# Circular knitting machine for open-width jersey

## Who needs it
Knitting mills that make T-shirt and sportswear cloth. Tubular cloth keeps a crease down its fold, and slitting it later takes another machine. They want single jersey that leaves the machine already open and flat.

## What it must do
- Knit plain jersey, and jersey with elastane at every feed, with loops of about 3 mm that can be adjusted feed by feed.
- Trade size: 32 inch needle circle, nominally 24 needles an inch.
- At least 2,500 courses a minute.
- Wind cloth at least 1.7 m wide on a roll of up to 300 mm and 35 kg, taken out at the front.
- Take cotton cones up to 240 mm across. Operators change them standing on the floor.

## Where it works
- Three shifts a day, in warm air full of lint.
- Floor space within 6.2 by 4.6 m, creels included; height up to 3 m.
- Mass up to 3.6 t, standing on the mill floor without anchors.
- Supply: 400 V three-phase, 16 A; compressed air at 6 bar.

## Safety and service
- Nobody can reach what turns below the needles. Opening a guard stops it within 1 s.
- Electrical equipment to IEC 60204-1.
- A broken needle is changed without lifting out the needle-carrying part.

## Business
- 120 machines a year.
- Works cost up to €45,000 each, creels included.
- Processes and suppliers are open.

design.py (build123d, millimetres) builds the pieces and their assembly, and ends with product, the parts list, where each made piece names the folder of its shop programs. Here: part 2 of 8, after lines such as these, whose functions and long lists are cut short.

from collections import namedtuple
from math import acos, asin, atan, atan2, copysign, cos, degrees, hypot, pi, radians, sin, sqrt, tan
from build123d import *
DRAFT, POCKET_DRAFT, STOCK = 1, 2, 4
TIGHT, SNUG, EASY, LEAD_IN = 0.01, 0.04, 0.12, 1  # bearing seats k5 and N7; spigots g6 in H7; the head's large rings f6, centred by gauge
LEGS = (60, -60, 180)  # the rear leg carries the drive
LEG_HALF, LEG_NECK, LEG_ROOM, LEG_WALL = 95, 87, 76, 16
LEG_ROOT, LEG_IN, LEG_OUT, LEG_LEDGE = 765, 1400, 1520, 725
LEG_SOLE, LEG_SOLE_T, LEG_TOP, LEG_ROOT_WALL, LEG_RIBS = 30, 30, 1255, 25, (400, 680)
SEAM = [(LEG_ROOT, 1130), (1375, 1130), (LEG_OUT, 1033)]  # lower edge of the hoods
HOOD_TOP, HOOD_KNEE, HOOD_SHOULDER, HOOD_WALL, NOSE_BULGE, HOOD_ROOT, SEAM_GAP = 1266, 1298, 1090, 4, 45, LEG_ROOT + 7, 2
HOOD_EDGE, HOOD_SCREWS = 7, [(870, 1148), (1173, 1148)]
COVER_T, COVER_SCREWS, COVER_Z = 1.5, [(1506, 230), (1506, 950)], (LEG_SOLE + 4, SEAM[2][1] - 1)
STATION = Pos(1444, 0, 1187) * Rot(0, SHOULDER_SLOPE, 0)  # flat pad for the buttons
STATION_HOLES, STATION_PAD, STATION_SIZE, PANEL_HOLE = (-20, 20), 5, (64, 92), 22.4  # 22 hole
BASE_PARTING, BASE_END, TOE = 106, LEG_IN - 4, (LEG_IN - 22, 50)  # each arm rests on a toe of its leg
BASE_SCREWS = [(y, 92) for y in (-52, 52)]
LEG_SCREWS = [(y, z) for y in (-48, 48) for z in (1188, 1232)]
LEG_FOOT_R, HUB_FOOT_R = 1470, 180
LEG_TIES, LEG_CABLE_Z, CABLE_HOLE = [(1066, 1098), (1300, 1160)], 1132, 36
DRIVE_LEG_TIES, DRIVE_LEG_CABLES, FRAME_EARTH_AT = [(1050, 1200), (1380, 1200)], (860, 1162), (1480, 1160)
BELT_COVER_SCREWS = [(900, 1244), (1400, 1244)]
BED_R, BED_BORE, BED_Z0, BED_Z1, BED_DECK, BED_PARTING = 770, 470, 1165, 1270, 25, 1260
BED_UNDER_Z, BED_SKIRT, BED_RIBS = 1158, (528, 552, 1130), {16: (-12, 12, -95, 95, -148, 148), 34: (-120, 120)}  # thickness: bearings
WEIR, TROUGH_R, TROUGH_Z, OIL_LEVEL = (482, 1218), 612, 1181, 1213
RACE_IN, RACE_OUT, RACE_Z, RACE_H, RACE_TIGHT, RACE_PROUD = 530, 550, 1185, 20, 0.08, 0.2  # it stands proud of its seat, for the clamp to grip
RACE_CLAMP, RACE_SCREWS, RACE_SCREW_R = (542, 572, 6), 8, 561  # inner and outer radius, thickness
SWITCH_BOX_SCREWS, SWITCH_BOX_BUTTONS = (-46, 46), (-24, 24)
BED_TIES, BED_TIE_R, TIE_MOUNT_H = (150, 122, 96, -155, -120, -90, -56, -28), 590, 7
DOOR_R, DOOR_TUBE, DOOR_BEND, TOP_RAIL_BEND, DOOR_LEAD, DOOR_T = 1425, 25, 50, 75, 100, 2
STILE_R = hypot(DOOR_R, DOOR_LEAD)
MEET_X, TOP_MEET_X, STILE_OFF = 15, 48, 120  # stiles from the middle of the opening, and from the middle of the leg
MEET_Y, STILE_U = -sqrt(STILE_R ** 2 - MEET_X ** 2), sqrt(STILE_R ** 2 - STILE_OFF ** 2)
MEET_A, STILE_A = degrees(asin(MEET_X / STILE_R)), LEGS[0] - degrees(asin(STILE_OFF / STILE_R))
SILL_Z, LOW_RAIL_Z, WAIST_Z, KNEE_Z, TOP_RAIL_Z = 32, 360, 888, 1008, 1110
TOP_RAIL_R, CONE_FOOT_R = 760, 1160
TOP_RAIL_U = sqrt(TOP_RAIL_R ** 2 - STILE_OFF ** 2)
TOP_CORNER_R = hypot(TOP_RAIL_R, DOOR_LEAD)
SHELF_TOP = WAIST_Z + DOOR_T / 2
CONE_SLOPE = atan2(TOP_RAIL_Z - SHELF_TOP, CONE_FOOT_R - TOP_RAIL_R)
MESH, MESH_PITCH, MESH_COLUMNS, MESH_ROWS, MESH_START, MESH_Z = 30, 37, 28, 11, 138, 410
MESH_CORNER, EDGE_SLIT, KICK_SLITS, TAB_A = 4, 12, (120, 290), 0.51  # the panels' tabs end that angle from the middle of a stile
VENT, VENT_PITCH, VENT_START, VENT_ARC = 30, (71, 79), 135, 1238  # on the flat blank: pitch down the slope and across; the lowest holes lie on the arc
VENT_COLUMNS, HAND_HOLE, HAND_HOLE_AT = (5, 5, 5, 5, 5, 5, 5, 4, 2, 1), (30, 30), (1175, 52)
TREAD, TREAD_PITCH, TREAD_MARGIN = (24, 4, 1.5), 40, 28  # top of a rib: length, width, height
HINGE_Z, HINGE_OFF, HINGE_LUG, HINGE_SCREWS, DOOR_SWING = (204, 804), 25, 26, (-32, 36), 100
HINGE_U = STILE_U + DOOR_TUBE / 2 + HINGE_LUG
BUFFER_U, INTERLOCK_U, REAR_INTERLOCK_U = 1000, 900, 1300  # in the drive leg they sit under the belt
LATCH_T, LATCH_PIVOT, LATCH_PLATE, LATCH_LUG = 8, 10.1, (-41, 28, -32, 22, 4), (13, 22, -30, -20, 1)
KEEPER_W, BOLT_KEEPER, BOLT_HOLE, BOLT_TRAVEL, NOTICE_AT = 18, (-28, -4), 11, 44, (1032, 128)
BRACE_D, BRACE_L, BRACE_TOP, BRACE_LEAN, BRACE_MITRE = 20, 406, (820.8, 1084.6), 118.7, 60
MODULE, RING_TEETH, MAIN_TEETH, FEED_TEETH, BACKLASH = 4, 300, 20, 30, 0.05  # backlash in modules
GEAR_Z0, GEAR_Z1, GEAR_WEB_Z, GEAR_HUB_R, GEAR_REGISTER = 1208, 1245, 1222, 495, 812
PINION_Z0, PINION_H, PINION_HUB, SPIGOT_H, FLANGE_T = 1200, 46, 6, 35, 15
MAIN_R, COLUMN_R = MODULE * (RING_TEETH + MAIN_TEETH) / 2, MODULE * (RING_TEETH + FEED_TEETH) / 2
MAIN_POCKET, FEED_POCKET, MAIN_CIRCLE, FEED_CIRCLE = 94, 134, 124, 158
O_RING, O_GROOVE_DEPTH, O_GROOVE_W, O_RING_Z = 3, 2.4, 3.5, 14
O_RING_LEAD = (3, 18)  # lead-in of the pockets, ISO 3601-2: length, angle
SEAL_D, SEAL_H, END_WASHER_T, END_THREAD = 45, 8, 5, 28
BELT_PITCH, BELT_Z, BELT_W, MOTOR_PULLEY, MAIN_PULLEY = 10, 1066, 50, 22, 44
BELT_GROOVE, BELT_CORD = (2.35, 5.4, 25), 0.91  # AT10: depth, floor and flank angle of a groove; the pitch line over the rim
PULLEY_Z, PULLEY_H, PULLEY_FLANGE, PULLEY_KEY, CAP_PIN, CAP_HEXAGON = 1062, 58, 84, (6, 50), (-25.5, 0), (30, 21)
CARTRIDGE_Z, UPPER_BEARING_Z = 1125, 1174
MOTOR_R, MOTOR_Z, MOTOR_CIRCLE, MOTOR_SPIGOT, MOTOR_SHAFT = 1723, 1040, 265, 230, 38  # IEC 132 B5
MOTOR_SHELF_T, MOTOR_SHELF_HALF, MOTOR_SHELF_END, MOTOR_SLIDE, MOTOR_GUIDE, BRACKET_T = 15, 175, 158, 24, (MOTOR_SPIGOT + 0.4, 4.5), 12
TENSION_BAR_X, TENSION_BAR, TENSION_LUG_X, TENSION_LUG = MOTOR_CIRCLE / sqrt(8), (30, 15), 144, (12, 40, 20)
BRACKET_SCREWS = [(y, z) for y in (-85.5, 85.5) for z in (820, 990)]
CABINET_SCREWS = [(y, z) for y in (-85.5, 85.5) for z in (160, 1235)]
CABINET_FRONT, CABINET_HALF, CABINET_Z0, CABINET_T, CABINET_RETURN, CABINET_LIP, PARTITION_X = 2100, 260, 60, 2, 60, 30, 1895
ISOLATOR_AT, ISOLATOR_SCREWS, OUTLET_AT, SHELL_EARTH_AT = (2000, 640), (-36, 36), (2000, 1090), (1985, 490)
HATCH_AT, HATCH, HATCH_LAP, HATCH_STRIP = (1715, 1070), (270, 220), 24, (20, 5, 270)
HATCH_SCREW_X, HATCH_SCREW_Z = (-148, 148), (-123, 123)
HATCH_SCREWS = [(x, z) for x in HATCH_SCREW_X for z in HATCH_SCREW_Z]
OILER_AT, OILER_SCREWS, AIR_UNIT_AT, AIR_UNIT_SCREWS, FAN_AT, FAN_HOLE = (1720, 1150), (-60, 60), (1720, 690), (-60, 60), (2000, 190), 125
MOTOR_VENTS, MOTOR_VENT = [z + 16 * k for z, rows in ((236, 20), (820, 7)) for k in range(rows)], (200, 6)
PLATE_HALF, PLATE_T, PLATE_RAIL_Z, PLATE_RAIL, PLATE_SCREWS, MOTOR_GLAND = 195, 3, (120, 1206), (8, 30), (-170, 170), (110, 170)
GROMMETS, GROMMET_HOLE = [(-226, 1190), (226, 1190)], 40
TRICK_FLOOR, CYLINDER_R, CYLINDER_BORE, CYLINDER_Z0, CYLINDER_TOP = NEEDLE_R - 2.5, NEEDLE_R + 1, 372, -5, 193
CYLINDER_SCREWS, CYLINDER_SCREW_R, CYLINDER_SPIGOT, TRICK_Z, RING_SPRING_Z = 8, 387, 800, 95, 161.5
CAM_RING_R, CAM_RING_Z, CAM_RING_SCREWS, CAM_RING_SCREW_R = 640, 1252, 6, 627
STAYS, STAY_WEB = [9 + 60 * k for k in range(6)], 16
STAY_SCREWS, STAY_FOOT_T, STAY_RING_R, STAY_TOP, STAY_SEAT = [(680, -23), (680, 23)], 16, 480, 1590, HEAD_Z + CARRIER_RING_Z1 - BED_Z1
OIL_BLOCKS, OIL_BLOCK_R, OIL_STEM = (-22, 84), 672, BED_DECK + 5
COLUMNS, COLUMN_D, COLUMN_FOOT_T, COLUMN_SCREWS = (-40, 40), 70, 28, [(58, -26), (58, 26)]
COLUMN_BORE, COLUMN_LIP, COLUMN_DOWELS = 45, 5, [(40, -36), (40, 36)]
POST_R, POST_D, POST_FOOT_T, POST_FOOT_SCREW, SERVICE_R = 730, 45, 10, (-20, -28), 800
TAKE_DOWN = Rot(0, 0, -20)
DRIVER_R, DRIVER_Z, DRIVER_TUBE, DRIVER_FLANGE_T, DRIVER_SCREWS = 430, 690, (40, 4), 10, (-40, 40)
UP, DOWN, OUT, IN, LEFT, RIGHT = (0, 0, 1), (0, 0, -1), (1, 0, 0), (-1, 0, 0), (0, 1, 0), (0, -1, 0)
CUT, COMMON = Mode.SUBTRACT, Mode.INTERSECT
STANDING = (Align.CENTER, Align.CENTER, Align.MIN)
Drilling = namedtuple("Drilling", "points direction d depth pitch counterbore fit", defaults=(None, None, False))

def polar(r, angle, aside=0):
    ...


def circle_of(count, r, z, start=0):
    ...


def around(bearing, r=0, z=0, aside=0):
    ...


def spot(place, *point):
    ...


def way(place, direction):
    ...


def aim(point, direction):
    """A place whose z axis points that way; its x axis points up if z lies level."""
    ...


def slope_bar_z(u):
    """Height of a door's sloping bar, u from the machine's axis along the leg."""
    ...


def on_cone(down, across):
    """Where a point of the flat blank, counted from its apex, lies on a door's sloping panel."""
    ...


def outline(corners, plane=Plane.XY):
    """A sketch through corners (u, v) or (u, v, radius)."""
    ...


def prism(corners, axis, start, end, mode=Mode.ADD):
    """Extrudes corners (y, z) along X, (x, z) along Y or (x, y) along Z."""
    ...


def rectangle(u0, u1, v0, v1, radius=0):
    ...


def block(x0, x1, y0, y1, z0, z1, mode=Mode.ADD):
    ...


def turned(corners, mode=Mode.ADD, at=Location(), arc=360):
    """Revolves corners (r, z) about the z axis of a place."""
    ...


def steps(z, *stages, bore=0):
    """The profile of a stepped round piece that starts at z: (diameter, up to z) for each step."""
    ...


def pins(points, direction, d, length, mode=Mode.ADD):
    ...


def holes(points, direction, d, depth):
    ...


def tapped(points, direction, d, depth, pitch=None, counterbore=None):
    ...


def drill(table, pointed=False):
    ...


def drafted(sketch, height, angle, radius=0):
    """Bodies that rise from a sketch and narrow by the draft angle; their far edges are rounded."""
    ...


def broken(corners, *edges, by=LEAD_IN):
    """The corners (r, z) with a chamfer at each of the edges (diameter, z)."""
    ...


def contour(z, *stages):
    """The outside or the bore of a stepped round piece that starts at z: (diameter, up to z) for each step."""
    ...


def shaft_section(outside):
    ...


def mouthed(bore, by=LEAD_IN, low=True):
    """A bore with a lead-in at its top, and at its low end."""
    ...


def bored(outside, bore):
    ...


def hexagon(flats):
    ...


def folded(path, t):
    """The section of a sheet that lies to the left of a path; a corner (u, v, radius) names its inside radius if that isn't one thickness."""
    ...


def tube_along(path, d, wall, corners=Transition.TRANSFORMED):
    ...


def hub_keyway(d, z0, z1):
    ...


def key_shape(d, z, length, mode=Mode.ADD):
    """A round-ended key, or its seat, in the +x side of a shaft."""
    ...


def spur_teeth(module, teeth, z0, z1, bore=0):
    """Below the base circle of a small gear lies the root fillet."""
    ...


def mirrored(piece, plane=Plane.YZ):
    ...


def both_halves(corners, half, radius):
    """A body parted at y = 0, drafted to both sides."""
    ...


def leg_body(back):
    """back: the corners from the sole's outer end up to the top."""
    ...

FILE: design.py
def leg_room(front):
    """The core: it reaches past the open sides as its print, and is notched for the ribs."""
    web, sole, back, top = LEG_IN + LEG_WALL + 2, LEG_SOLE + LEG_SOLE_T, LEG_OUT + 70, HOOD_TOP + 70
    ribs = [c for z in LEG_RIBS[::-1] for c in ((web, z + 7, 12), (LEG_OUT - 25, z + 7, 5), (LEG_OUT - 25, z - 7, 5), (web, z - 7, 12))]
    return both_halves([(web, sole, 12), (back, sole, 12), (back, top, 12), (LEG_ROOT + LEG_ROOT_WALL + 2, top, 12), *front, (LEG_IN - 22, 992, 50), (web, 952, 50), *ribs], LEG_ROOM, 8)


def leg_core():
    return leg_room([(LEG_ROOT + LEG_ROOT_WALL + 2, 1080, 12)])


def leg_pattern():
    """The sides step in under the hood, and a little toward the bed."""
    neck = outline([(700, SEAM[0][1]), *SEAM[1:], (LEG_OUT + 30, SEAM[2][1] - 20), (LEG_OUT + 30, 1300), (700, 1300)], Plane.XZ.offset(-LEG_HALF))
    step = outline(rectangle(700, 1035, 1000, 1150), Plane.XZ.offset(-LEG_HALF))
    with BuildPart() as p:
        add(leg_body([(LEG_OUT + 1, LEG_SOLE, 8), (LEG_OUT + 1, 1066, 20), (1285, LEG_TOP, 20)]))
        for relief in (drafted(neck, LEG_HALF - LEG_NECK, 5), drafted(step, 2, 5)):
            add([relief, relief.mirror(Plane.XZ)], mode=CUT)
    return p.part


def side_holes(points, d, pitch=None, spot_face=None):
    return [Drilling([(u, s * LEG_HALF, z) for u, z in points], (0, -s, 0), d, LEG_HALF - LEG_ROOM + 6, pitch, spot_face) for s in (1, -1)]


def common_leg_holes():
    hinges = [(HINGE_U + 4, z + dz) for z in HINGE_Z for dz in HINGE_SCREWS]
    return [Drilling([(LEG_ROOT + LEG_ROOT_WALL + 5, *at) for at in LEG_SCREWS], IN, 17.5, LEG_ROOT_WALL + 6, counterbore=(28, 5)),
            Drilling([(LEG_IN + LEG_WALL + 5, *at) for at in BASE_SCREWS], IN, 17.5, LEG_WALL + 10, counterbore=(28, 5)),
            tapped([(LEG_FOOT_R, 0, LEG_SOLE)], UP, 20, LEG_SOLE_T + 12), *side_holes(hinges, 6, 1), *side_holes([(BUFFER_U, slope_bar_z(BUFFER_U))], 6, 1, (18, 2)),
            *side_holes([(1460, 126), (1240, 1200)], 22)]  # for a lifting bar


def leg_holes():
    return [*common_leg_holes(), *side_holes(HOOD_SCREWS + COVER_SCREWS + LEG_TIES, 6, 1), *side_holes([(INTERLOCK_U, slope_bar_z(INTERLOCK_U))], 12, 1),  # sensor M12
            Drilling([(LEG_ROOT + LEG_ROOT_WALL + 5, 0, LEG_CABLE_Z)], IN, CABLE_HOLE, 72)]


def leg_seats():
    """The bed and the base each lie in a milled corner."""
    block(LEG_LEDGE - 5, LEG_ROOT, -100, 100, BED_Z0, BED_Z1, CUT)
    block(TOE[0] - 5, BASE_END, -100, 100, TOE[1], 160, CUT)


def make_leg():
    """A channel that opens outward and upward, under the covers."""
    with BuildPart() as p:
        add(leg_pattern())
        add(leg_core(), mode=CUT)
        leg_seats()
        drill(leg_holes())
    return p.part


def drive_leg_pattern():
    return leg_body([(LEG_OUT + 2 * STOCK, LEG_SOLE), (LEG_OUT + 2 * STOCK, HOOD_TOP - 6)])


def drive_leg_core():
    """It also opens the way for the belt."""
    over = BELT_Z + BELT_W + 12
    return leg_room([(LEG_ROOT + LEG_ROOT_WALL + 2, over, 6), (660, over, 12), (660, 970, 12), (980, 970, 12), (980, 1052, 6)])


def drive_leg_holes():
    return [*common_leg_holes(), *side_holes(BELT_COVER_SCREWS + DRIVE_LEG_TIES, 6, 1), *side_holes([DRIVE_LEG_CABLES], CABLE_HOLE),
            *side_holes([(REAR_INTERLOCK_U, slope_bar_z(REAR_INTERLOCK_U))], 12, 1),  # sensor M12
            side_holes([FRAME_EARTH_AT], 6, 1)[0], tapped([(LEG_OUT, *at) for at in BRACKET_SCREWS + CABINET_SCREWS], IN, 10, 30)]


def make_drive_leg():
    """Holds the belt, and carries motor and cabinet on its milled back"""
    with BuildPart() as p:
        add(drive_leg_pattern())
        add(drive_leg_core(), mode=CUT)
        leg_seats()
        block(LEG_OUT, LEG_OUT + 20, -100, 100, 0, BED_Z1, CUT)
        drill(drive_leg_holes())
    return p.part


def hood_body(inset, root=HOOD_ROOT, low=1000):
    """Flat on top, with a rounded nose and shoulder, and a flat seat for the buttons; sides and nose lean in."""
    half, top = LEG_HALF - inset + (SEAM[0][1] - low) * tan(radians(DRAFT)), HOOD_TOP - inset
    nose = LEG_OUT - inset + (HOOD_SHOULDER - low) * tan(radians(DRAFT))

    def plan(end, half):
        """The bows of skin and room have one centre, so that the wall is even."""
        radius = ((half + inset) ** 2 + NOSE_BULGE ** 2) / (2 * NOSE_BULGE) - inset
        corner = end + NOSE_BULGE - radius + sqrt(radius ** 2 - half ** 2)
        with BuildSketch() as shape:
            with BuildLine():
                Polyline((corner, half), (0, half), (0, -half), (corner, -half))
                ThreePointArc((corner, -half), (end + NOSE_BULGE, 0), (corner, half))
            make_face()
        return shape.sketch

    slope = Vector(HOOD_KNEE - LEG_OUT, 0, HOOD_TOP - HOOD_SHOULDER)
    seat = STATION * Pos(0, 0, -STATION_PAD * bool(inset))
    pad = outline(rectangle(-STATION_SIZE[0] / 2, STATION_SIZE[0] / 2, -STATION_SIZE[1] / 2, STATION_SIZE[1] / 2, 10))
    with BuildPart() as p:
        extrude(Pos(0, 0, low) * plan(nose, half), top - low, taper=DRAFT)
        extrude(Pos(Vector(0, 0, HOOD_SHOULDER - inset / 2) - slope) * plan(LEG_OUT - inset, LEG_HALF + 3 - inset), 2.2 * slope.length, dir=slope.normalized(), mode=COMMON)
        block(-10, root, -110, 110, low, HOOD_TOP, CUT)
        fillet([e for e in p.edges() if abs(e.center().Y) > LEG_ROOM and e.center().Z > low + 1 and e.center().X > root + 1], HOOD_EDGE - inset)
        extrude(seat * Rot(180, 0, 0) * pad, 8, taper=-45)
        extrude(seat * pad, 8, taper=-45, mode=CUT)
    return p.part


def hood_core():
    """The room under the hood, with its prints below the seam and at the open end."""
    seam = [(u, z + SEAM_GAP) for u, z in SEAM]
    with BuildPart() as p:
        add(hood_body(HOOD_WALL, HOOD_ROOT - 40))
        for place in [aim((u, s * LEG_NECK, z), (0, s, 0)) for u, z in HOOD_SCREWS for s in (1, -1)]:
            turned([(0, 0), (9, 0), (13, 8), (0, 8)], CUT, place)
        prism([(HOOD_ROOT - 40, 1000), (HOOD_ROOT - 40, seam[0][1]), *seam[1:], (1600, seam[2][1]), (1600, 1000)], "Y", -125, 125)
    return p.part


def hood_holes():
    return [*[Drilling([(u, s * (LEG_HALF + 1), z) for u, z in HOOD_SCREWS], (0, -s, 0), 6.6, 10, counterbore=(12, 3)) for s in (1, -1)],
            Drilling([(SERVICE_R, 0, HOOD_TOP)], DOWN, 32, 10), Drilling([spot(STATION, 0, y, 0) for y in STATION_HOLES], way(STATION, DOWN), PANEL_HOLE, 10)]


def make_leg_hood():
    with BuildPart() as p:
        add(hood_body(0))
        add(hood_core(), mode=CUT)
        drill(hood_holes())
    return p.part


def leg_cover_path():
    """Two flanges, and the rolled bow between them."""
    return [(LEG_OUT - 24, LEG_HALF), (LEG_OUT + 2, LEG_HALF, 3), (LEG_OUT + 94, 0, 126), (LEG_OUT + 2, -LEG_HALF, 3), (LEG_OUT - 24, -LEG_HALF)]


def make_leg_cover():
    """Over the open side of a leg."""
    with BuildPart() as p:
        prism(folded(leg_cover_path(), COVER_T), "Z", *COVER_Z)
        holes([(u, -100, z) for u, z in COVER_SCREWS], LEFT, 7, 200)
    return p.part


def belt_cover_path():
    half, low = LEG_HALF + CABINET_T, BELT_COVER_SCREWS[0][1] - 14
    return [(half, low), (half, HOOD_TOP), (-half, HOOD_TOP), (-half, low)]


def make_belt_cover():
    """Over the rear leg, from the bed to the cabinet"""
    with BuildPart() as p:
        prism(folded(belt_cover_path(), CABINET_T), "X", HOOD_ROOT, LEG_OUT - 1)
        holes([(u, -100, z) for u, z in BELT_COVER_SCREWS], LEFT, 7, 200)
    return p.part


def make_button_plate():
    x, y = (size / 2 - 2 for size in STATION_SIZE)
    with BuildPart() as p:
        prism(rectangle(-x, x, -y, y, 8), "Z", 0, 1)
        holes([(0, y, 0) for y in STATION_HOLES], UP, PANEL_HOLE, 1)
    return p.part


def make_switch_box():
    """Start and stop station on the front of the bed; its back is x = 0."""
    with BuildPart() as p:
        prism(rectangle(-54, 54, -21, 21, 4), "X", 0, 22)
        holes([(22, y, 0) for y in SWITCH_BOX_BUTTONS], IN, 16, 18)
        holes([(0, y, 0) for y in SWITCH_BOX_SCREWS], OUT, 4.5, 22)
        holes([(17, y, 0) for y in SWITCH_BOX_SCREWS], OUT, 8, 5)
    return p.part


def make_square_button():
    with BuildPart() as p:
        prism(rectangle(-13, 13, -13, 13, 3), "Z", 0, 6)
        pins([(0, 0, 0)], DOWN, 16, 14)
    return p.part


SWITCH_BOX, SWITCH_BOX_SEAT = around(0, BED_R - 2, 1194), (120, 44)
SIGHT_GLASS, OIL_FILLER = around(120, BED_R - 2, OIL_LEVEL), around(LEGS[2], MAIN_R + 28, BED_Z1)
DRAIN, TURN_COUNTER = around(165, 505, BED_UNDER_Z + 2), around(-135, 508, BED_UNDER_Z + 2)


def bed_casting():
    """A ring with the oil trough on top, cored out from below between its ribs and bosses."""
    (inner, outer, skirt), low, top = BED_SKIRT, BED_Z0 - STOCK, BED_Z1 + STOCK
    with BuildSketch(Plane.XY.offset(low)) as rooms:
        Circle(BED_R - 20)
        Circle(CAM_RING_R + 8, mode=CUT)
        for width, bearings in [*BED_RIBS.items(), (180, COLUMNS), (150, LEGS[2:])]:
            with Locations(*[around(a, BED_R) for a in bearings]):
                Rectangle(300, width, mode=CUT)
        with Locations(*[around(a, BED_R) for a in LEGS[:2]]):
            Rectangle(120, 150, mode=CUT)
        offset(amount=-14)
        offset(amount=28)
        offset(amount=-14)
        for r, d, bearings in ((COLUMN_R + 16, 92, COLUMNS), (MAIN_R + 13, 58, LEGS[2:])):
            with Locations(*[around(a, r) for a in bearings]):
                Circle(d / 2)
    with BuildPart() as p:
        turned([(BED_BORE - STOCK, BED_UNDER_Z), (inner - 2, BED_UNDER_Z, 4), (inner, skirt, 4), (outer, skirt, 4), (outer + 2, low, 4), (BED_R + STOCK, low), (BED_R + STOCK + 2, BED_PARTING),
                (BED_R + STOCK, top), (TROUGH_R - STOCK, top), (TROUGH_R - STOCK - 3, RACE_Z + RACE_H + STOCK, 6), (RACE_OUT - STOCK, RACE_Z + RACE_H + STOCK), (RACE_OUT - 14, TROUGH_Z + STOCK, 6),
                (WEIR[0] + STOCK + 2, TROUGH_Z + STOCK, 6), (WEIR[0] + STOCK, WEIR[1] + STOCK), (BED_BORE - STOCK - 2, WEIR[1] + STOCK)])
        add(drafted(rooms.sketch, BED_Z1 - BED_DECK - low, POCKET_DRAFT, 8), mode=CUT)
    return p.part


def bed_trough():
    """The turned top, from the bore out: weir, oil trough, seat of the wire race, register of the cam ring."""
    ledge, race = RACE_Z + RACE_H - RACE_PROUD, RACE_OUT + EASY / 2
    return broken([(BED_BORE, WEIR[1]), WEIR, (WEIR[0], TROUGH_Z), (RACE_OUT - 9, TROUGH_Z), (RACE_OUT - 9, RACE_Z), (race, RACE_Z), (race, ledge), (TROUGH_R, ledge),
                   (TROUGH_R, CAM_RING_Z), (CAM_RING_R, CAM_RING_Z), (CAM_RING_R, BED_Z1), (BED_R - 3, BED_Z1)], (2 * RACE_OUT, ledge), (2 * CAM_RING_R, BED_Z1))


def bed_rim():
    return [(BED_R - 3, BED_Z1), (BED_R, BED_Z1 - 3), (BED_R, BED_Z0 + 3), (BED_R - 3, BED_Z0), (BED_SKIRT[1] + 10, BED_Z0), (BED_SKIRT[1] + 10, BED_SKIRT[2] - 5)]


def pinion_pockets():
    return [(around(LEGS[2], MAIN_R), MAIN_POCKET, MAIN_CIRCLE)] + [(around(a, COLUMN_R), FEED_POCKET, FEED_CIRCLE) for a in COLUMNS]


def bed_holes():
    on_top = lambda bearings, r, offsets=((0, 0),): [spot(around(a, r, BED_Z1), *at, 0) for a in bearings for at in offsets]
    return [*[Drilling([spot(place, 0, 0, BED_Z0)], UP, d, PINION_Z0 + PINION_H + 2 - BED_Z0, fit=True) for place, d, _ in pinion_pockets()],
            tapped([spot(place, *at) for place, _, circle in pinion_pockets() for at in circle_of(3, circle / 2, BED_Z0)], UP, 8, 22),
            *[tapped([spot(around(a), LEG_ROOT, *at) for at in LEG_SCREWS], way(around(a), IN), 16, 40) for a in LEGS],
            Drilling(on_top(COLUMNS, COLUMN_R), DOWN, 32, 30), Drilling(on_top(COLUMNS, COLUMN_R, COLUMN_DOWELS), DOWN, 6, 14, fit=True),
            tapped(on_top(LEGS, POST_R), DOWN, 20, 52),  # also take the eye bolts
            tapped(on_top(COLUMNS, COLUMN_R, COLUMN_SCREWS) + on_top(LEGS, POST_R, [POST_FOOT_SCREW]) + on_top(STAYS, 0, STAY_SCREWS), DOWN, 8, 19),
            tapped(on_top(OIL_BLOCKS, OIL_BLOCK_R), DOWN, 10, BED_DECK + 6), tapped([spot(OIL_FILLER)], DOWN, 20, 30, 1.5),
            tapped(circle_of(CAM_RING_SCREWS, CAM_RING_SCREW_R, CAM_RING_Z), DOWN, 8, 22), tapped(circle_of(RACE_SCREWS, RACE_SCREW_R, RACE_Z + RACE_H, 180 / RACE_SCREWS), DOWN, 6, 20),
            tapped([spot(around(a, BED_TIE_R, BED_Z0)) for a in BED_TIES], UP, 6, 14),
            tapped([spot(DRAIN, 0, 0, -2)], UP, 16, 32, 1.5, (26, 2)), tapped([spot(TURN_COUNTER, 0, 0, -2)], UP, 12, 32, 1, (24, 2)),
            tapped([spot(SIGHT_GLASS, 2, 0, 0)], way(SIGHT_GLASS, IN), 20, 18, 1.5, (32, 2)), Drilling([spot(SIGHT_GLASS)], way(SIGHT_GLASS, IN), 14, BED_R - TROUGH_R),
            tapped([spot(SWITCH_BOX, 0, y, 0) for y in SWITCH_BOX_SCREWS], LEFT, 4, 12), Drilling([spot(SWITCH_BOX)], LEFT, 16, 30)]


def make_bed():
    with BuildPart() as p:
        add(bed_casting())
        turned(bed_trough() + bed_rim()[1:] + [(BED_BORE, bed_rim()[-1][1])], COMMON)
        with Locations(*[around(a, LEG_ROOT + 10, BED_Z0) for a in LEGS]):
            Box(20, 240, 240, mode=CUT)
        with Locations(SWITCH_BOX * Pos(5, 0, 0)):
            Box(10, *SWITCH_BOX_SEAT, mode=CUT)
        drill(bed_holes())
        length, angle = O_RING_LEAD
        for place, d, _ in pinion_pockets():
            turned(shaft_section([(d / 2 + length * tan(radians(angle)), BED_Z0), (d / 2, BED_Z0 + length)]), CUT, place)
    return p.part


# ---------------------------------------------------------------- doors, drawn as the right one of the front pair

def door_point(bearing, r, z):
    return spot(around(bearing, r, z))


def by_leg(u, z, off=STILE_OFF):
    return spot(around(LEGS[0], u, z, -off))


def trim_to_door(meet, off):
    """Cuts a panel off parallel to the opening's middle, and along the leg."""
    block(-400, meet, -1600, 0, 0, BED_Z1, CUT)
    with Locations(around(LEGS[0], 1000, 0, 200 - off)):
        Box(1400, 400, BED_Z1, align=STANDING, mode=CUT)


def meeting_stile_path():
    """Rises to the knee, slopes in to the bed and runs on as the top rail."""
    corner = degrees(asin(TOP_MEET_X / TOP_CORNER_R))
    start, end = corner + degrees(atan(DOOR_LEAD / TOP_RAIL_R)), LEGS[0] - degrees(asin((STILE_OFF - 14) / TOP_RAIL_R))
    rail = [door_point(a, TOP_RAIL_R, TOP_RAIL_Z) for a in (start, (start + end) / 2, end)]
    with BuildLine() as path:
        FilletPolyline((MEET_X, MEET_Y, SILL_Z - 15), (MEET_X, MEET_Y, KNEE_Z), door_point(corner, TOP_CORNER_R, TOP_RAIL_Z), rail[0], radius=(DOOR_BEND, TOP_RAIL_BEND))
        ThreePointArc(*rail)
    return path.wire()


def make_right_meeting_stile():
    with BuildPart() as p:
        tube_along(meeting_stile_path(), DOOR_TUBE, DOOR_T)
    return p.part


def hinge_stile_path():
    """Slopes down from the top rail, drops past the hinges and runs on as the sill."""
    start, end = STILE_A - degrees(atan(DOOR_LEAD / DOOR_R)), MEET_A + 0.25
    sill = [door_point(a, DOOR_R, SILL_Z) for a in (start, (start + end) / 2, end)]
    with BuildLine() as path:
        FilletPolyline(by_leg(TOP_RAIL_U + 7, slope_bar_z(TOP_RAIL_U + 7)), by_leg(STILE_U, KNEE_Z), by_leg(STILE_U, SILL_Z), sill[0], radius=DOOR_BEND)
        ThreePointArc(*sill)
    return path.wire()


def hinge_stile_copes():
    top_rail = around(LEGS[0] - degrees(asin(STILE_OFF / TOP_RAIL_R)), TOP_RAIL_R, TOP_RAIL_Z)
    return [Drilling([spot(top_rail, 0, -20, 0)], way(top_rail, LEFT), DOOR_TUBE, 40), Drilling([(MEET_X, MEET_Y, SILL_Z - 20)], UP, DOOR_TUBE, 40)]


def make_right_hinge_stile():
    with BuildPart() as p:
        tube_along(hinge_stile_path(), DOOR_TUBE, DOOR_T)
        drill(hinge_stile_copes())
    return p.part


def door_rail_path():
    with BuildLine() as path:
        ThreePointArc(*[door_point(a, DOOR_R, 0) for a in (MEET_A + 0.25, STILE_A / 2, STILE_A - 0.25)])
    return path.wire()


def door_rail_copes():
    return [Drilling([door_point(a, STILE_R, 20) for a in (MEET_A, STILE_A)], DOWN, DOOR_TUBE, 40)]


def make_door_rail():
    with BuildPart() as p:
        tube_along(door_rail_path(), DOOR_TUBE, DOOR_T)
        drill(door_rail_copes())
    return p.part


def door_sheet(z0, z1, start, end):
    turned(rectangle(DOOR_R - DOOR_T / 2, DOOR_R + DOOR_T / 2, z0 + DOOR_TUBE / 2, z1 - DOOR_TUBE / 2), at=around(start), arc=end - start)


def panel_windows(places, width, height):
    """Round-cornered holes through a panel, along the z axis of each place."""
    tool = Solid.extrude(outline(rectangle(-height / 2, height / 2, -width / 2, width / 2, MESH_CORNER), Plane.XY.offset(-10)).face(), (0, 0, 20))
    add([place * tool for place in places], mode=CUT)


def on_door(bearing, z):
    return around(bearing) * aim((DOOR_R, 0, z), OUT)


def make_right_lattice():
    """Slits lie between the welding tabs."""
    with BuildPart() as p:
        door_sheet(LOW_RAIL_Z, WAIST_Z, MEET_A + TAB_A, STILE_A - 0.9)
        panel_windows([on_door(a, WAIST_Z - DOOR_TUBE / 2) for a in range(8, 50, 10)], 200, 14)
        panel_windows([on_door(MEET_A + TAB_A, z) for z in (500, 710)], 2 * EDGE_SLIT, 186)
        panel_windows([on_door(degrees((MESH_START + MESH_PITCH * i) / DOOR_R), MESH_Z + MESH_PITCH * j) for i in range(MESH_COLUMNS) for j in range(MESH_ROWS)], MESH, MESH)
    return p.part


def make_kick_panel():
    ends = (MEET_A + TAB_A, STILE_A - TAB_A)
    with BuildPart() as p:
        door_sheet(SILL_Z, LOW_RAIL_Z, *ends)
        panel_windows([on_door(a, z) for a in ends for z in KICK_SLITS], 2 * EDGE_SLIT, 124)
        with Locations(*[around(a, DOOR_R, SILL_Z + DOOR_TUBE / 2) * Rot(45, 0, 0) for a in ends]):  # clear of the sill's bend
            Box(10, 52, 52, mode=CUT)
    return p.part


def tread_ribs():
    """Middle (x, y) and angle of each rib on a right shelf."""
    cells = [(i * TREAD_PITCH, -j * TREAD_PITCH, 45 if (i + j) % 2 else -45) for i in range(1, DOOR_R // TREAD_PITCH) for j in range(DOOR_R // TREAD_PITCH)]
    return [(x, y, angle) for x, y, angle in cells
            if CONE_FOOT_R + TREAD_MARGIN / 2 + 4 < hypot(x, y) < DOOR_R - TREAD_MARGIN - 6 and polar(x, 90 - LEGS[0], y)[1] < -STILE_OFF - BRACE_D - TREAD_MARGIN]


def shelf_blank():
    with BuildPart() as p:
        turned(rectangle(CONE_FOOT_R - 12, DOOR_R - DOOR_TUBE / 2, 0, DOOR_T), at=around(0), arc=LEGS[0])
        trim_to_door(MEET_X - 11, STILE_OFF - 5)
    return p.part


def make_right_shelf():
    """Tread plate."""
    length, width, height = TREAD
    rib = drafted(outline(rectangle(-length / 2 - height, length / 2 + height, -width / 2 - height, width / 2 + height)), height, 45).solid()
    with BuildPart() as p:
        add(shelf_blank())
        for z, mode in ((DOOR_T, Mode.ADD), (0, CUT)):
            add([Pos(x, y, z) * Rot(0, 0, angle) * rib for x, y, angle in tread_ribs()], clean=False, mode=mode)
    return p.part


def make_right_slope_panel():
    """Part of a cone; its holes stand in straight columns on the flat blank."""
    rise, run = sin(CONE_SLOPE), cos(CONE_SLOPE)
    top = (TOP_RAIL_R + DOOR_TUBE / 2 * run, TOP_RAIL_Z - DOOR_TUBE / 2 * rise)
    under = [top, (CONE_FOOT_R, SHELF_TOP)]
    columns = [(VENT_START + VENT_PITCH[1] * i, count) for i, count in enumerate(VENT_COLUMNS)]
    vents = [(sqrt(VENT_ARC ** 2 - v ** 2) - VENT_PITCH[0] * j, v) for v, count in columns for j in range(count)]
    with BuildPart() as p:
        turned(under + [(r + DOOR_T * rise, z + DOOR_T * run) for r, z in under[::-1]], at=around(0), arc=LEGS[0])
        trim_to_door(MEET_X - 11, STILE_OFF + DOOR_T / 2)
        extrude(on_cone(900, 85) * outline([(-100, -85), (32, -85), (32, -47), (11, -31), (-1, -14), (-15, 5), (-23, 22), (-31, 84), (-100, 84)]), 20, both=True, mode=CUT)  # follows the top rail's bend
        with Locations(around(LEGS[0], TOP_RAIL_U, TOP_RAIL_Z, -STILE_OFF) * Rot(0, degrees(CONE_SLOPE), 0)):  # clear of the sloping bar
            Box(134, DOOR_TUBE + 2, 60, mode=CUT)
        panel_windows([on_cone(*HAND_HOLE_AT)], *HAND_HOLE)
        panel_windows([on_cone(u, v) for u, v in vents], VENT, VENT)
    return p.part


def make_door_gusset():
    """Fills the corner under the sloping bar; x counts from the machine's axis."""
    drop = DOOR_TUBE / 2 * hypot(1, slope_bar_z(0) - slope_bar_z(1))
    edge, tip = STILE_U - DOOR_TUBE / 2, TOP_RAIL_U + 25
    with BuildPart() as p:
        prism([(edge, SHELF_TOP), (edge, slope_bar_z(edge) - drop, DOOR_BEND - 10), (tip, slope_bar_z(tip) - drop), (tip, slope_bar_z(tip) - drop - 15),
               (CONE_FOOT_R - 35, SHELF_TOP)], "Y", -DOOR_T / 2, DOOR_T / 2)
    return p.part


def make_door_brace():
    """Lies in the corner of gusset and sloping panel, mitred to the shelf and to the sloping bar."""
    rise = BRACE_D * tan(radians(BRACE_MITRE))
    with BuildPart() as p:
        pins([(0, 0, -rise)], UP, BRACE_D, BRACE_L + 2 * rise)
        prism([(-BRACE_D, rise), (BRACE_D, -rise), (BRACE_D, BRACE_L - rise), (-BRACE_D, BRACE_L + rise)], "Y", -BRACE_D, BRACE_D, COMMON)
    return p.part


def make_notice_plate():
    with BuildPart() as p:
        prism(rectangle(-42, 42, -50, 50, 3), "Z", 0, 1)
    return p.part


def make_right_hinge_leaf():
    """Screwed on at y = 0; the pin stands HINGE_OFF in front."""
    with BuildPart() as p:
        prism(rectangle(-14, 22, -40, 44, 4), "Y", -6, 0)
        block(-11, 11, -HINGE_OFF, -6, -22, 0)
        turned(steps(-22, (22, 0), (10, 24.2), (15, 27)), at=Pos(0, -HINGE_OFF, 0))
        holes([(4, 0, z) for z in HINGE_SCREWS], RIGHT, 6.6, 6)
    return p.part


def make_right_hinge_knuckle():
    """Its heel meets the leaf when the door is wide open."""
    heel = degrees(asin((HINGE_OFF - 6) / 26)) - DOOR_SWING
    with BuildPart() as p:
        turned(steps(0, (22, 24)))
        block(-HINGE_LUG, 0, -3, 7, 0, 24)
        prism([polar(26, heel), polar(10, heel + 35), polar(10, heel - 65)], "Z", 0, 24)
        holes([(0, 0, 0)], UP, 10.1, 24)
    return p.part


def make_left_meeting_stile():
    return mirrored(make_right_meeting_stile())


def make_left_hinge_stile():
    return mirrored(make_right_hinge_stile())


def make_left_lattice():
    return mirrored(make_right_lattice())


def make_left_slope_panel():
    return mirrored(make_right_slope_panel())


def make_left_shelf():
    return mirrored(make_right_shelf())


def make_left_hinge_leaf():
    return mirrored(make_right_hinge_leaf(), Plane.XZ)


def make_left_hinge_knuckle():
    return mirrored(make_right_hinge_knuckle(), Plane.XZ)


def make_door_buffer():
    with BuildPart() as p:
        turned(steps(-12, (6, 0), (16, STILE_OFF - DOOR_TUBE / 2 - LEG_HALF + 2)))
    return p.part


def make_latch_plate():
    """The lever's pivot is the origin; the lug stops it when open."""
    with BuildPart() as p:
        prism(rectangle(*LATCH_PLATE), "Y", -LATCH_T, 0)
        prism(rectangle(*LATCH_LUG), "Y", -2 * LATCH_T, -LATCH_T)
        holes([(0, 0, 0)], RIGHT, 8, LATCH_T)
    return p.part


def make_latch_lever():
    """The handle's weight keeps the hook up behind the keeper."""
    with BuildPart() as p:
        prism([(-82, -13, 3), (20, -13), (145, -7, 5), (145, 7, 5), (20, 13), (-72, 13, 2), (-72, 21, 2), (-82, 21, 3)], "Y", -LATCH_T, 0)
        prism(rectangle(-46, -16, -5, 5, 4), "Y", -LATCH_T, 0, CUT)
        holes([(0, 0, 0)], RIGHT, LATCH_PIVOT, LATCH_T)
    return p.part


def make_shoulder_screw():
    with BuildPart() as p:
        turned(steps(-8, (8, 0), (10, 8.2), (16, 15)))
        prism(hexagon(5), "Z", 11, 15, CUT)
    return p.part


def make_latch_keeper():
    with BuildPart() as p:
        prism([(0, -20), (0, 25), (-25, 25, 3), (-25, -8, 2), (-17, -10, 1), (-17, 13), (-7, 13), (-7, -20, 2)], "X", -BRACKET_T / 2, BRACKET_T / 2)
    return p.part


def make_bolt_barrel():
    with BuildPart() as p:
        block(4, 120, -9, 9, 0, 18)
        holes([(0, 0, 9)], OUT, 10.2, 120)
        block(46, 54 + BOLT_TRAVEL, -4.1, 4.1, 9, 18, CUT)
    return p.part


def make_door_bolt():
    with BuildPart() as p:
        pins([(-40, 0, 9)], OUT, 10, 190)
        block(46, 54, -4, 4, 9, 32)
    return p.part


def make_bolt_keeper():
    with BuildPart() as p:
        block(*BOLT_KEEPER, -KEEPER_W / 2, KEEPER_W / 2, 0, KEEPER_W)
        holes([(0, 0, KEEPER_W / 2)], IN, BOLT_HOLE, 30)
    return p.part


def make_guard_clip():
    """Holds the meeting stiles of a rear pair together"""
    with BuildPart() as p:
        prism(rectangle(-33, 33, -20, 0, 2), "Z", 0, 30)
        holes([(x, 0, 0) for x in (-MEET_X, MEET_X)], UP, DOOR_TUBE, 30)
    return p.part

# ---------------------------------------------------------------- main drive and cabinet

def tip_d(teeth):
    return MODULE * (teeth + 2)


def ring_gear_section():
    """Hub for the wire race, room for its clamp, and the register of the cylinder seat."""
    hub, seat, shoulder, relief, tip = RACE_Z + 1, RACE_IN + RACE_TIGHT / 2, RACE_Z + RACE_H, GEAR_WEB_Z - 4, tip_d(RING_TEETH) / 2
    return broken([(CYLINDER_BORE, GEAR_WEB_Z), (GEAR_HUB_R, GEAR_WEB_Z), (GEAR_HUB_R, hub), (seat, hub), (seat, shoulder), (RACE_IN + 7, shoulder), (RACE_IN + 7, relief),
                   (RACE_CLAMP[1] + 4, relief), (RACE_CLAMP[1] + 4, GEAR_Z0), (tip, GEAR_Z0), (tip, GEAR_Z1), (GEAR_REGISTER / 2, GEAR_Z1), (GEAR_REGISTER / 2, GEAR_Z1 - 3),
                   (CYLINDER_BORE, GEAR_Z1 - 3)], (2 * RACE_IN, hub), (GEAR_REGISTER, GEAR_Z1), (2 * CYLINDER_BORE, GEAR_WEB_Z))


def ring_gear_holes():
    web = GEAR_Z1 - GEAR_WEB_Z
    return [Drilling(circle_of(CYLINDER_SCREWS, CYLINDER_SCREW_R, GEAR_WEB_Z), UP, 9, web),
            tapped([spot(TAKE_DOWN, s * DRIVER_R, y, GEAR_WEB_Z) for s in (-1, 1) for y in DRIVER_SCREWS], UP, 10, web + 6),  # also take the eye bolts
            Drilling(circle_of(RACE_SCREWS, RACE_SCREW_R, GEAR_Z1, 180 / RACE_SCREWS), DOWN, 14, GEAR_Z1 - GEAR_Z0),  # the race clamp's screws go in through these
            Drilling([spot(TURN_COUNTER)[:2] + (RACE_Z + 1,)], UP, 16, 8)]  # the turn counter sees this hole


def make_ring_gear():
    rim = RACE_CLAMP[1] + 10
    with BuildPart() as p:
        turned([(min(r, rim), z) for r, z in ring_gear_section()])
        drill(ring_gear_holes())
        spur_teeth(MODULE, RING_TEETH, GEAR_Z0, GEAR_Z1, 2 * rim)
    return p.part


def race_clamp_holes():
    return [Drilling(circle_of(RACE_SCREWS, RACE_SCREW_R, RACE_CLAMP[2], 180 / RACE_SCREWS), DOWN, 7, RACE_CLAMP[2])]


def make_race_clamp():
    """Holds the wire race down in the bed."""
    with BuildPart() as p:
        turned(rectangle(*RACE_CLAMP[:2], 0, RACE_CLAMP[2]))
        drill(race_clamp_holes())
    return p.part


def pinion_shaft_contour():
    """Pulley seat, shaft seat 6207, the seal's track, and the blank of the teeth."""
    end, shoulder = PULLEY_Z + 1 - PINION_Z0, UPPER_BEARING_Z + 17 - PINION_Z0
    return broken(steps(end, (35 - 2 * TIGHT, CARTRIDGE_Z - PINION_Z0), (35 + TIGHT, shoulder), (SEAL_D, PINION_HUB), (tip_d(MAIN_TEETH), PINION_H)), (35, end), (SEAL_D, shoulder))[1:-1]


def make_pinion_shaft():
    with BuildPart() as p:
        turned(shaft_section(pinion_shaft_contour()[:-2]))
        key_shape(35, PULLEY_Z + PULLEY_KEY[0] - PINION_Z0, PULLEY_KEY[1], CUT)
        holes([(0, 0, PULLEY_Z + 1 - PINION_Z0)], UP, 10, END_THREAD)
        spur_teeth(MODULE, MAIN_TEETH, PINION_HUB, PINION_H)
    return p.part


def o_ring_groove(pocket):
    return rectangle(pocket / 2 - O_GROOVE_DEPTH, pocket / 2, O_RING_Z - O_GROOVE_W / 2, O_RING_Z + O_GROOVE_W / 2)


def flange_holes(circle):
    return [Drilling(circle_of(3, circle / 2, -FLANGE_T), UP, 9, FLANGE_T)]


def cartridge_contours():
    """Outside and bore, with two housing seats 6207; the bed's underside is z = 0."""
    low, seat = CARTRIDGE_Z - BED_Z0, 72 - TIGHT
    return (broken(steps(low, (92, -FLANGE_T), (MAIN_CIRCLE + 24, 0), (MAIN_POCKET - SNUG, SPIGOT_H)), (92, low), (MAIN_CIRCLE + 24, -FLANGE_T), (MAIN_POCKET, SPIGOT_H))[1:-1],
            mouthed(contour(low, (seat, low + 17.2), (64, UPPER_BEARING_Z - BED_Z0), (seat, SPIGOT_H))))


def make_bearing_cartridge():
    """Goes into the bed from below with the pinion shaft, its bearings and its seal."""
    with BuildPart() as p:
        bored(*cartridge_contours())
        turned(o_ring_groove(MAIN_POCKET), CUT)
        drill(flange_holes(MAIN_CIRCLE))
    return p.part


def ring_contours(bore, d, height):
    return broken(steps(0, (d, height)), (d, 0), (d, height), by=0.5)[1:-1], mouthed(contour(0, (bore, height)), 0.5)


def spacer_contours():
    return ring_contours(35.2, 44, UPPER_BEARING_Z - CARTRIDGE_Z - 17)


def make_bearing_spacer():
    with BuildPart() as p:
        bored(*spacer_contours())
    return p.part


def pulley_r(teeth):
    return BELT_PITCH * teeth / pi / 2 - BELT_CORD


def belt_grooves(teeth):
    """Timing pulley AT10."""
    (depth, width, flank_angle), rim = BELT_GROOVE, pulley_r(teeth)
    half = lambda r: width / 2 + (r - rim + depth) * tan(radians(flank_angle))
    groove = outline([(r, s * half(r)) for r, s in ((rim - depth - 1, -1), (rim, -1), (rim, 1), (rim - depth - 1, 1))])
    with BuildSketch() as grooves:
        with PolarLocations(0, teeth):
            add(groove)
        Circle(rim - depth, mode=CUT)
    extrude(grooves.sketch, PULLEY_H, mode=CUT)


def toothed_bar(teeth):
    """The section of the bar that a timing pulley is cut from."""
    (depth, width, flank_angle), rim = BELT_GROOVE, pulley_r(teeth)
    mouth = width / 2 + depth * tan(radians(flank_angle))
    groove = [(rim, -mouth), (rim - depth, -width / 2), (rim - depth, 0), (rim - depth, width / 2), (rim, mouth)]
    return [polar(r, 360 * k / teeth + degrees(asin(y / r))) for k in range(teeth) for r, y in groove]


def main_pulley_contours():
    top = CARTRIDGE_Z - PULLEY_Z
    return contour(0, (2 * pulley_r(MAIN_PULLEY), PULLEY_H), (46, top)), mouthed(contour(0, (35, top)), 0.5)


def make_main_pulley():
    with BuildPart() as p:
        bored(*main_pulley_contours())
        hub_keyway(35, 0, CARTRIDGE_Z - PULLEY_Z)
        belt_grooves(MAIN_PULLEY)
    return p.part


def motor_pulley_contours():
    return contour(0, (2 * pulley_r(MOTOR_PULLEY), PULLEY_H)), mouthed(contour(0, (MOTOR_SHAFT, PULLEY_H)), 0.5)


def motor_pulley_holes():
    return [Drilling([(*CAP_PIN, PULLEY_H)], DOWN, 5, 8, fit=True)]


def make_motor_pulley():
    with BuildPart() as p:
        bored(*motor_pulley_contours())
        hub_keyway(MOTOR_SHAFT, 0, PULLEY_H)
        drill(motor_pulley_holes(), pointed=True)
        belt_grooves(MOTOR_PULLEY)
    return p.part


def collar_contours():
    low = MOTOR_Z - PULLEY_Z
    return [(26, low), (27, low + 1), (27, -4), (PULLEY_FLANGE / 2, -4), (PULLEY_FLANGE / 2, -1.5), (35, 0)], mouthed(contour(low, (MOTOR_SHAFT + 0.1, 0)), 0.5)


def make_pulley_collar():
    """Stands on the motor shaft's shoulder; its flange keeps the belt up."""
    with BuildPart() as p:
        bored(*collar_contours())
        hub_keyway(MOTOR_SHAFT, MOTOR_Z - PULLEY_Z, 0)
    return p.part


def turning_cap_contours():
    flats, top = CAP_HEXAGON
    return ([(35, 0), (PULLEY_FLANGE / 2, 1.5), (PULLEY_FLANGE / 2, END_WASHER_T), (flats / 2 + 2, END_WASHER_T), (flats / 2 + 2, top - 1), (flats / 2 - 0.5, top)],
            contour(0, (13.5, END_WASHER_T), (20, top)))


def turning_cap_holes():
    return [Drilling([(*CAP_PIN, END_WASHER_T)], DOWN, 5.2, END_WASHER_T)]


def make_turning_cap():
    """Upper flange of the motor pulley, pinned to it; a spanner on the hexagon turns the machine by hand."""
    flats, top = CAP_HEXAGON
    with BuildSketch(Plane.XY.offset(END_WASHER_T + 1)) as waste:
        Circle(flats)
        add(outline(hexagon(flats)), mode=CUT)
    with BuildPart() as p:
        bored(*turning_cap_contours())
        extrude(waste.sketch, top, mode=CUT)
        drill(turning_cap_holes())
    return p.part


def washer_contours():
    return ring_contours(11, 50, END_WASHER_T)


def make_end_washer():
    with BuildPart() as p:
        bored(*washer_contours())
    return p.part


def make_motor_case():
    """IEC 132 B5 motor, shaft up; the flange's seat is z = 0."""
    with BuildPart() as p:
        turned([(0, -430), (130, -430, 25), (130, -320), (112, -320), (112, -50), (95, -40), (95, -14), (150, -14), (150, 0), (115, 0), (115, 4), (0, 4)])
        with Locations((0, 0, -190)):
            with PolarLocations(119, 20):
                Box(20, 5, 260)
        block(-55, 55, 100, 190, -190, -70)
        holes([(0, 0, 4)], DOWN, 60, 5)
        holes([(0, 0, 4)], DOWN, 45.1, 104)
        holes(circle_of(4, MOTOR_CIRCLE / 2, 0, 45), DOWN, 14.5, 14)
    return p.part


def make_motor_shaft():
    with BuildPart() as p:
        turned(steps(-100, (45, 0), (38, 79.5)))
        key_shape(38, 6, 70)
        holes([(0, 0, 80)], DOWN, 12, END_THREAD)  # centre hole DIN 332 D M12
    return p.part


def motor_shelf_plan():
    """The motor's axis is the origin."""
    with BuildSketch() as plan:
        add(outline(rectangle(LEG_OUT + CABINET_T - MOTOR_R, MOTOR_SHELF_END, -MOTOR_SHELF_HALF, MOTOR_SHELF_HALF, 8)))
        SlotCenterToCenter(MOTOR_SLIDE, 70, mode=CUT)
        with Locations(*circle_of(4, MOTOR_CIRCLE / 2, 0, 45)):
            SlotCenterToCenter(MOTOR_SLIDE, 13.5, mode=CUT)
    return plan.sketch


def make_motor_shelf():
    """The motor's spigot slides in the recess as the belt is tensioned."""
    with BuildPart() as p:
        extrude(motor_shelf_plan(), MOTOR_SHELF_T)
        with BuildSketch():
            SlotCenterToCenter(MOTOR_SLIDE, MOTOR_GUIDE[0])
        extrude(amount=MOTOR_GUIDE[1], mode=CUT)
    return p.part


def make_motor_back_plate():
    with BuildPart() as p:
        prism([(-167, 0), (-167, -260, 8), (167, -260, 8), (167, 0)], "X", 0, BRACKET_T)
        holes([(0, y, z - MOTOR_Z) for y, z in BRACKET_SCREWS], OUT, 11, BRACKET_T)
    return p.part


def make_motor_gusset():
    with BuildPart() as p:
        prism([(10, 0), (0, -10), (0, -240), (15, -240), (130, -15), (130, 0)], "Y", -BRACKET_T / 2, BRACKET_T / 2)
    return p.part


def tension_bar_holes():
    width, height = TENSION_BAR
    return [Drilling([(0, s * TENSION_BAR_X, height) for s in (-1, 1)], DOWN, 13.5, height), tapped([(width / 2, 0, height / 2)], IN, 8, width + 5)]


def make_tension_bar():
    """Lies under the two outer motor screws; the tension screw draws it outward."""
    width, height = TENSION_BAR
    with BuildPart() as p:
        Box(width, 2 * TENSION_BAR_X + 40, height, align=STANDING)
        drill(tension_bar_holes())
    return p.part


def make_tension_lug():
    thick, width, height = TENSION_LUG
    with BuildPart() as p:
        prism([(-width / 2, 0), (-4.5, 0), (-4.5, 12, 4), (4.5, 12, 4), (4.5, 0), (width / 2, 0), (width / 2, height, 4), (-width / 2, height, 4)], "X", 0, thick)
    return p.part


def cabinet_paths():
    """Back and hinge side are one sheet, the lock side another."""
    h, joint_x = CABINET_HALF, LEG_OUT + 30
    return ([(CABINET_FRONT, h - CABINET_RETURN), (CABINET_FRONT, h), (LEG_OUT, h), (LEG_OUT, -h), (joint_x, -h)],
            [(joint_x, -h), (CABINET_FRONT, -h), (CABINET_FRONT, CABINET_RETURN - h)])


def wall_window(side, at, width, height, radius):
    prism(rectangle(at[0] - width / 2, at[0] + width / 2, at[1] - height / 2, at[1] + height / 2, radius), "Y", side * CABINET_HALF - CABINET_T, side * CABINET_HALF + CABINET_T, CUT)


def wall_holes(side, at, offsets, d):
    holes([(at[0] + x, side * CABINET_HALF, at[1] + z) for x, z in offsets], (0, -side, 0), d, CABINET_T)


def motor_vents():
    with BuildSketch(Plane.XZ) as slots:
        with Locations(*[(MOTOR_R, z) for z in MOTOR_VENTS]):
            SlotOverall(*MOTOR_VENT)
    extrude(slots.sketch, CABINET_HALF, both=True, mode=CUT)


def make_cabinet_shell():
    with BuildPart() as p:
        prism(folded(cabinet_paths()[0], CABINET_T), "Z", CABINET_Z0, HOOD_TOP)
        prism(rectangle(4 - LEG_ROOM, LEG_ROOM - 4, BELT_Z - 8, 1250, 10), "X", LEG_OUT, LEG_OUT + CABINET_T, CUT)  # for belt and cables
        holes([(LEG_OUT, y, z) for y, z in BRACKET_SCREWS + CABINET_SCREWS], OUT, 11, CABINET_T)
        motor_vents()
        wall_window(1, HATCH_AT, *HATCH, 12)
        wall_window(1, OUTLET_AT, FAN_HOLE, FAN_HOLE, 2)
        wall_holes(1, ISOLATOR_AT, [(0, z) for z in ISOLATOR_SCREWS], 5.5)
        wall_holes(1, ISOLATOR_AT, [(0, 0)], GROMMET_HOLE)
        wall_holes(1, SHELL_EARTH_AT, [(0, 0)], 6)
        wall_holes(1, HATCH_AT, HATCH_SCREWS, 5.5)
    return p.part


def make_cabinet_side():
    with BuildPart() as p:
        prism(folded(cabinet_paths()[1], CABINET_T), "Z", CABINET_Z0, HOOD_TOP)
        motor_vents()
        wall_window(-1, FAN_AT, FAN_HOLE, FAN_HOLE, 2)
        for at, screws in ((OILER_AT, OILER_SCREWS), (AIR_UNIT_AT, AIR_UNIT_SCREWS)):
            wall_holes(-1, at, [(x, 0) for x in screws], 5.5)
            wall_holes(-1, at, [(0, 0)], GROMMET_HOLE)
    return p.part


def hatch_strip_holes():
    return [tapped([(0, 0, z) for z in HATCH_SCREW_Z], RIGHT, 5, HATCH_STRIP[1] + 3)]


def make_hatch_strip():
    """Welded behind the sheet, it takes the hatch's screws"""
    width, thick, length = HATCH_STRIP
    with BuildPart() as p:
        block(-width / 2, width / 2, -thick, 0, -length / 2, length / 2)
        drill(hatch_strip_holes())
    return p.part


def make_service_hatch():
    """Gives onto the belt, its tension screw and the hexagon for turning by hand."""
    x, z = (size / 2 + HATCH_LAP for size in HATCH)
    with BuildPart() as p:
        prism(rectangle(-x, x, -z, z, 8), "Y", 0, CABINET_T)
        holes([(x, 0, z) for x, z in HATCH_SCREWS], LEFT, 5.5, CABINET_T)
    return p.part


def cabinet_lid_path():
    depth = CABINET_FRONT - LEG_OUT
    return [(0, -CABINET_T), (depth, -CABINET_T), (depth, CABINET_LIP)]


def make_cabinet_lid():
    """Floor and roof; the lip stands between the returns of the sides."""
    lip, depth = CABINET_HALF - CABINET_RETURN, CABINET_FRONT - LEG_OUT
    with BuildPart() as p:
        prism(folded(cabinet_lid_path(), CABINET_T), "Y", -lip, lip)
        block(0, depth - 2.5 * CABINET_T, -CABINET_HALF, CABINET_HALF, -CABINET_T, 0)
    return p.part


def make_cabinet_partition():
    """With the mounting plate it shuts the switchgear off from the motor's room; its face is x = 0."""
    half = CABINET_HALF - CABINET_T
    with BuildPart() as p:
        block(-CABINET_T, 0, -half, half, CABINET_Z0, HOOD_TOP)
        prism(rectangle(12 - PLATE_HALF, PLATE_HALF - 12, PLATE_RAIL_Z[0] + 18, PLATE_RAIL_Z[1] - 18, 10), "X", -CABINET_T, 0, CUT)
        holes([(0, y, z) for y in PLATE_SCREWS for z in PLATE_RAIL_Z], IN, 8, CABINET_T)
        holes([(0, *at) for at in GROMMETS], IN, GROMMET_HOLE, CABINET_T)
    return p.part


def plate_rail_holes():
    return [tapped([(0, y, 0) for y in PLATE_SCREWS], IN, 6, PLATE_RAIL[0] + 4)]


def make_plate_rail():
    thick, height = PLATE_RAIL
    with BuildPart() as p:
        block(-thick, 0, -PLATE_HALF, PLATE_HALF, -height / 2, height / 2)
        drill(plate_rail_holes())
    return p.part
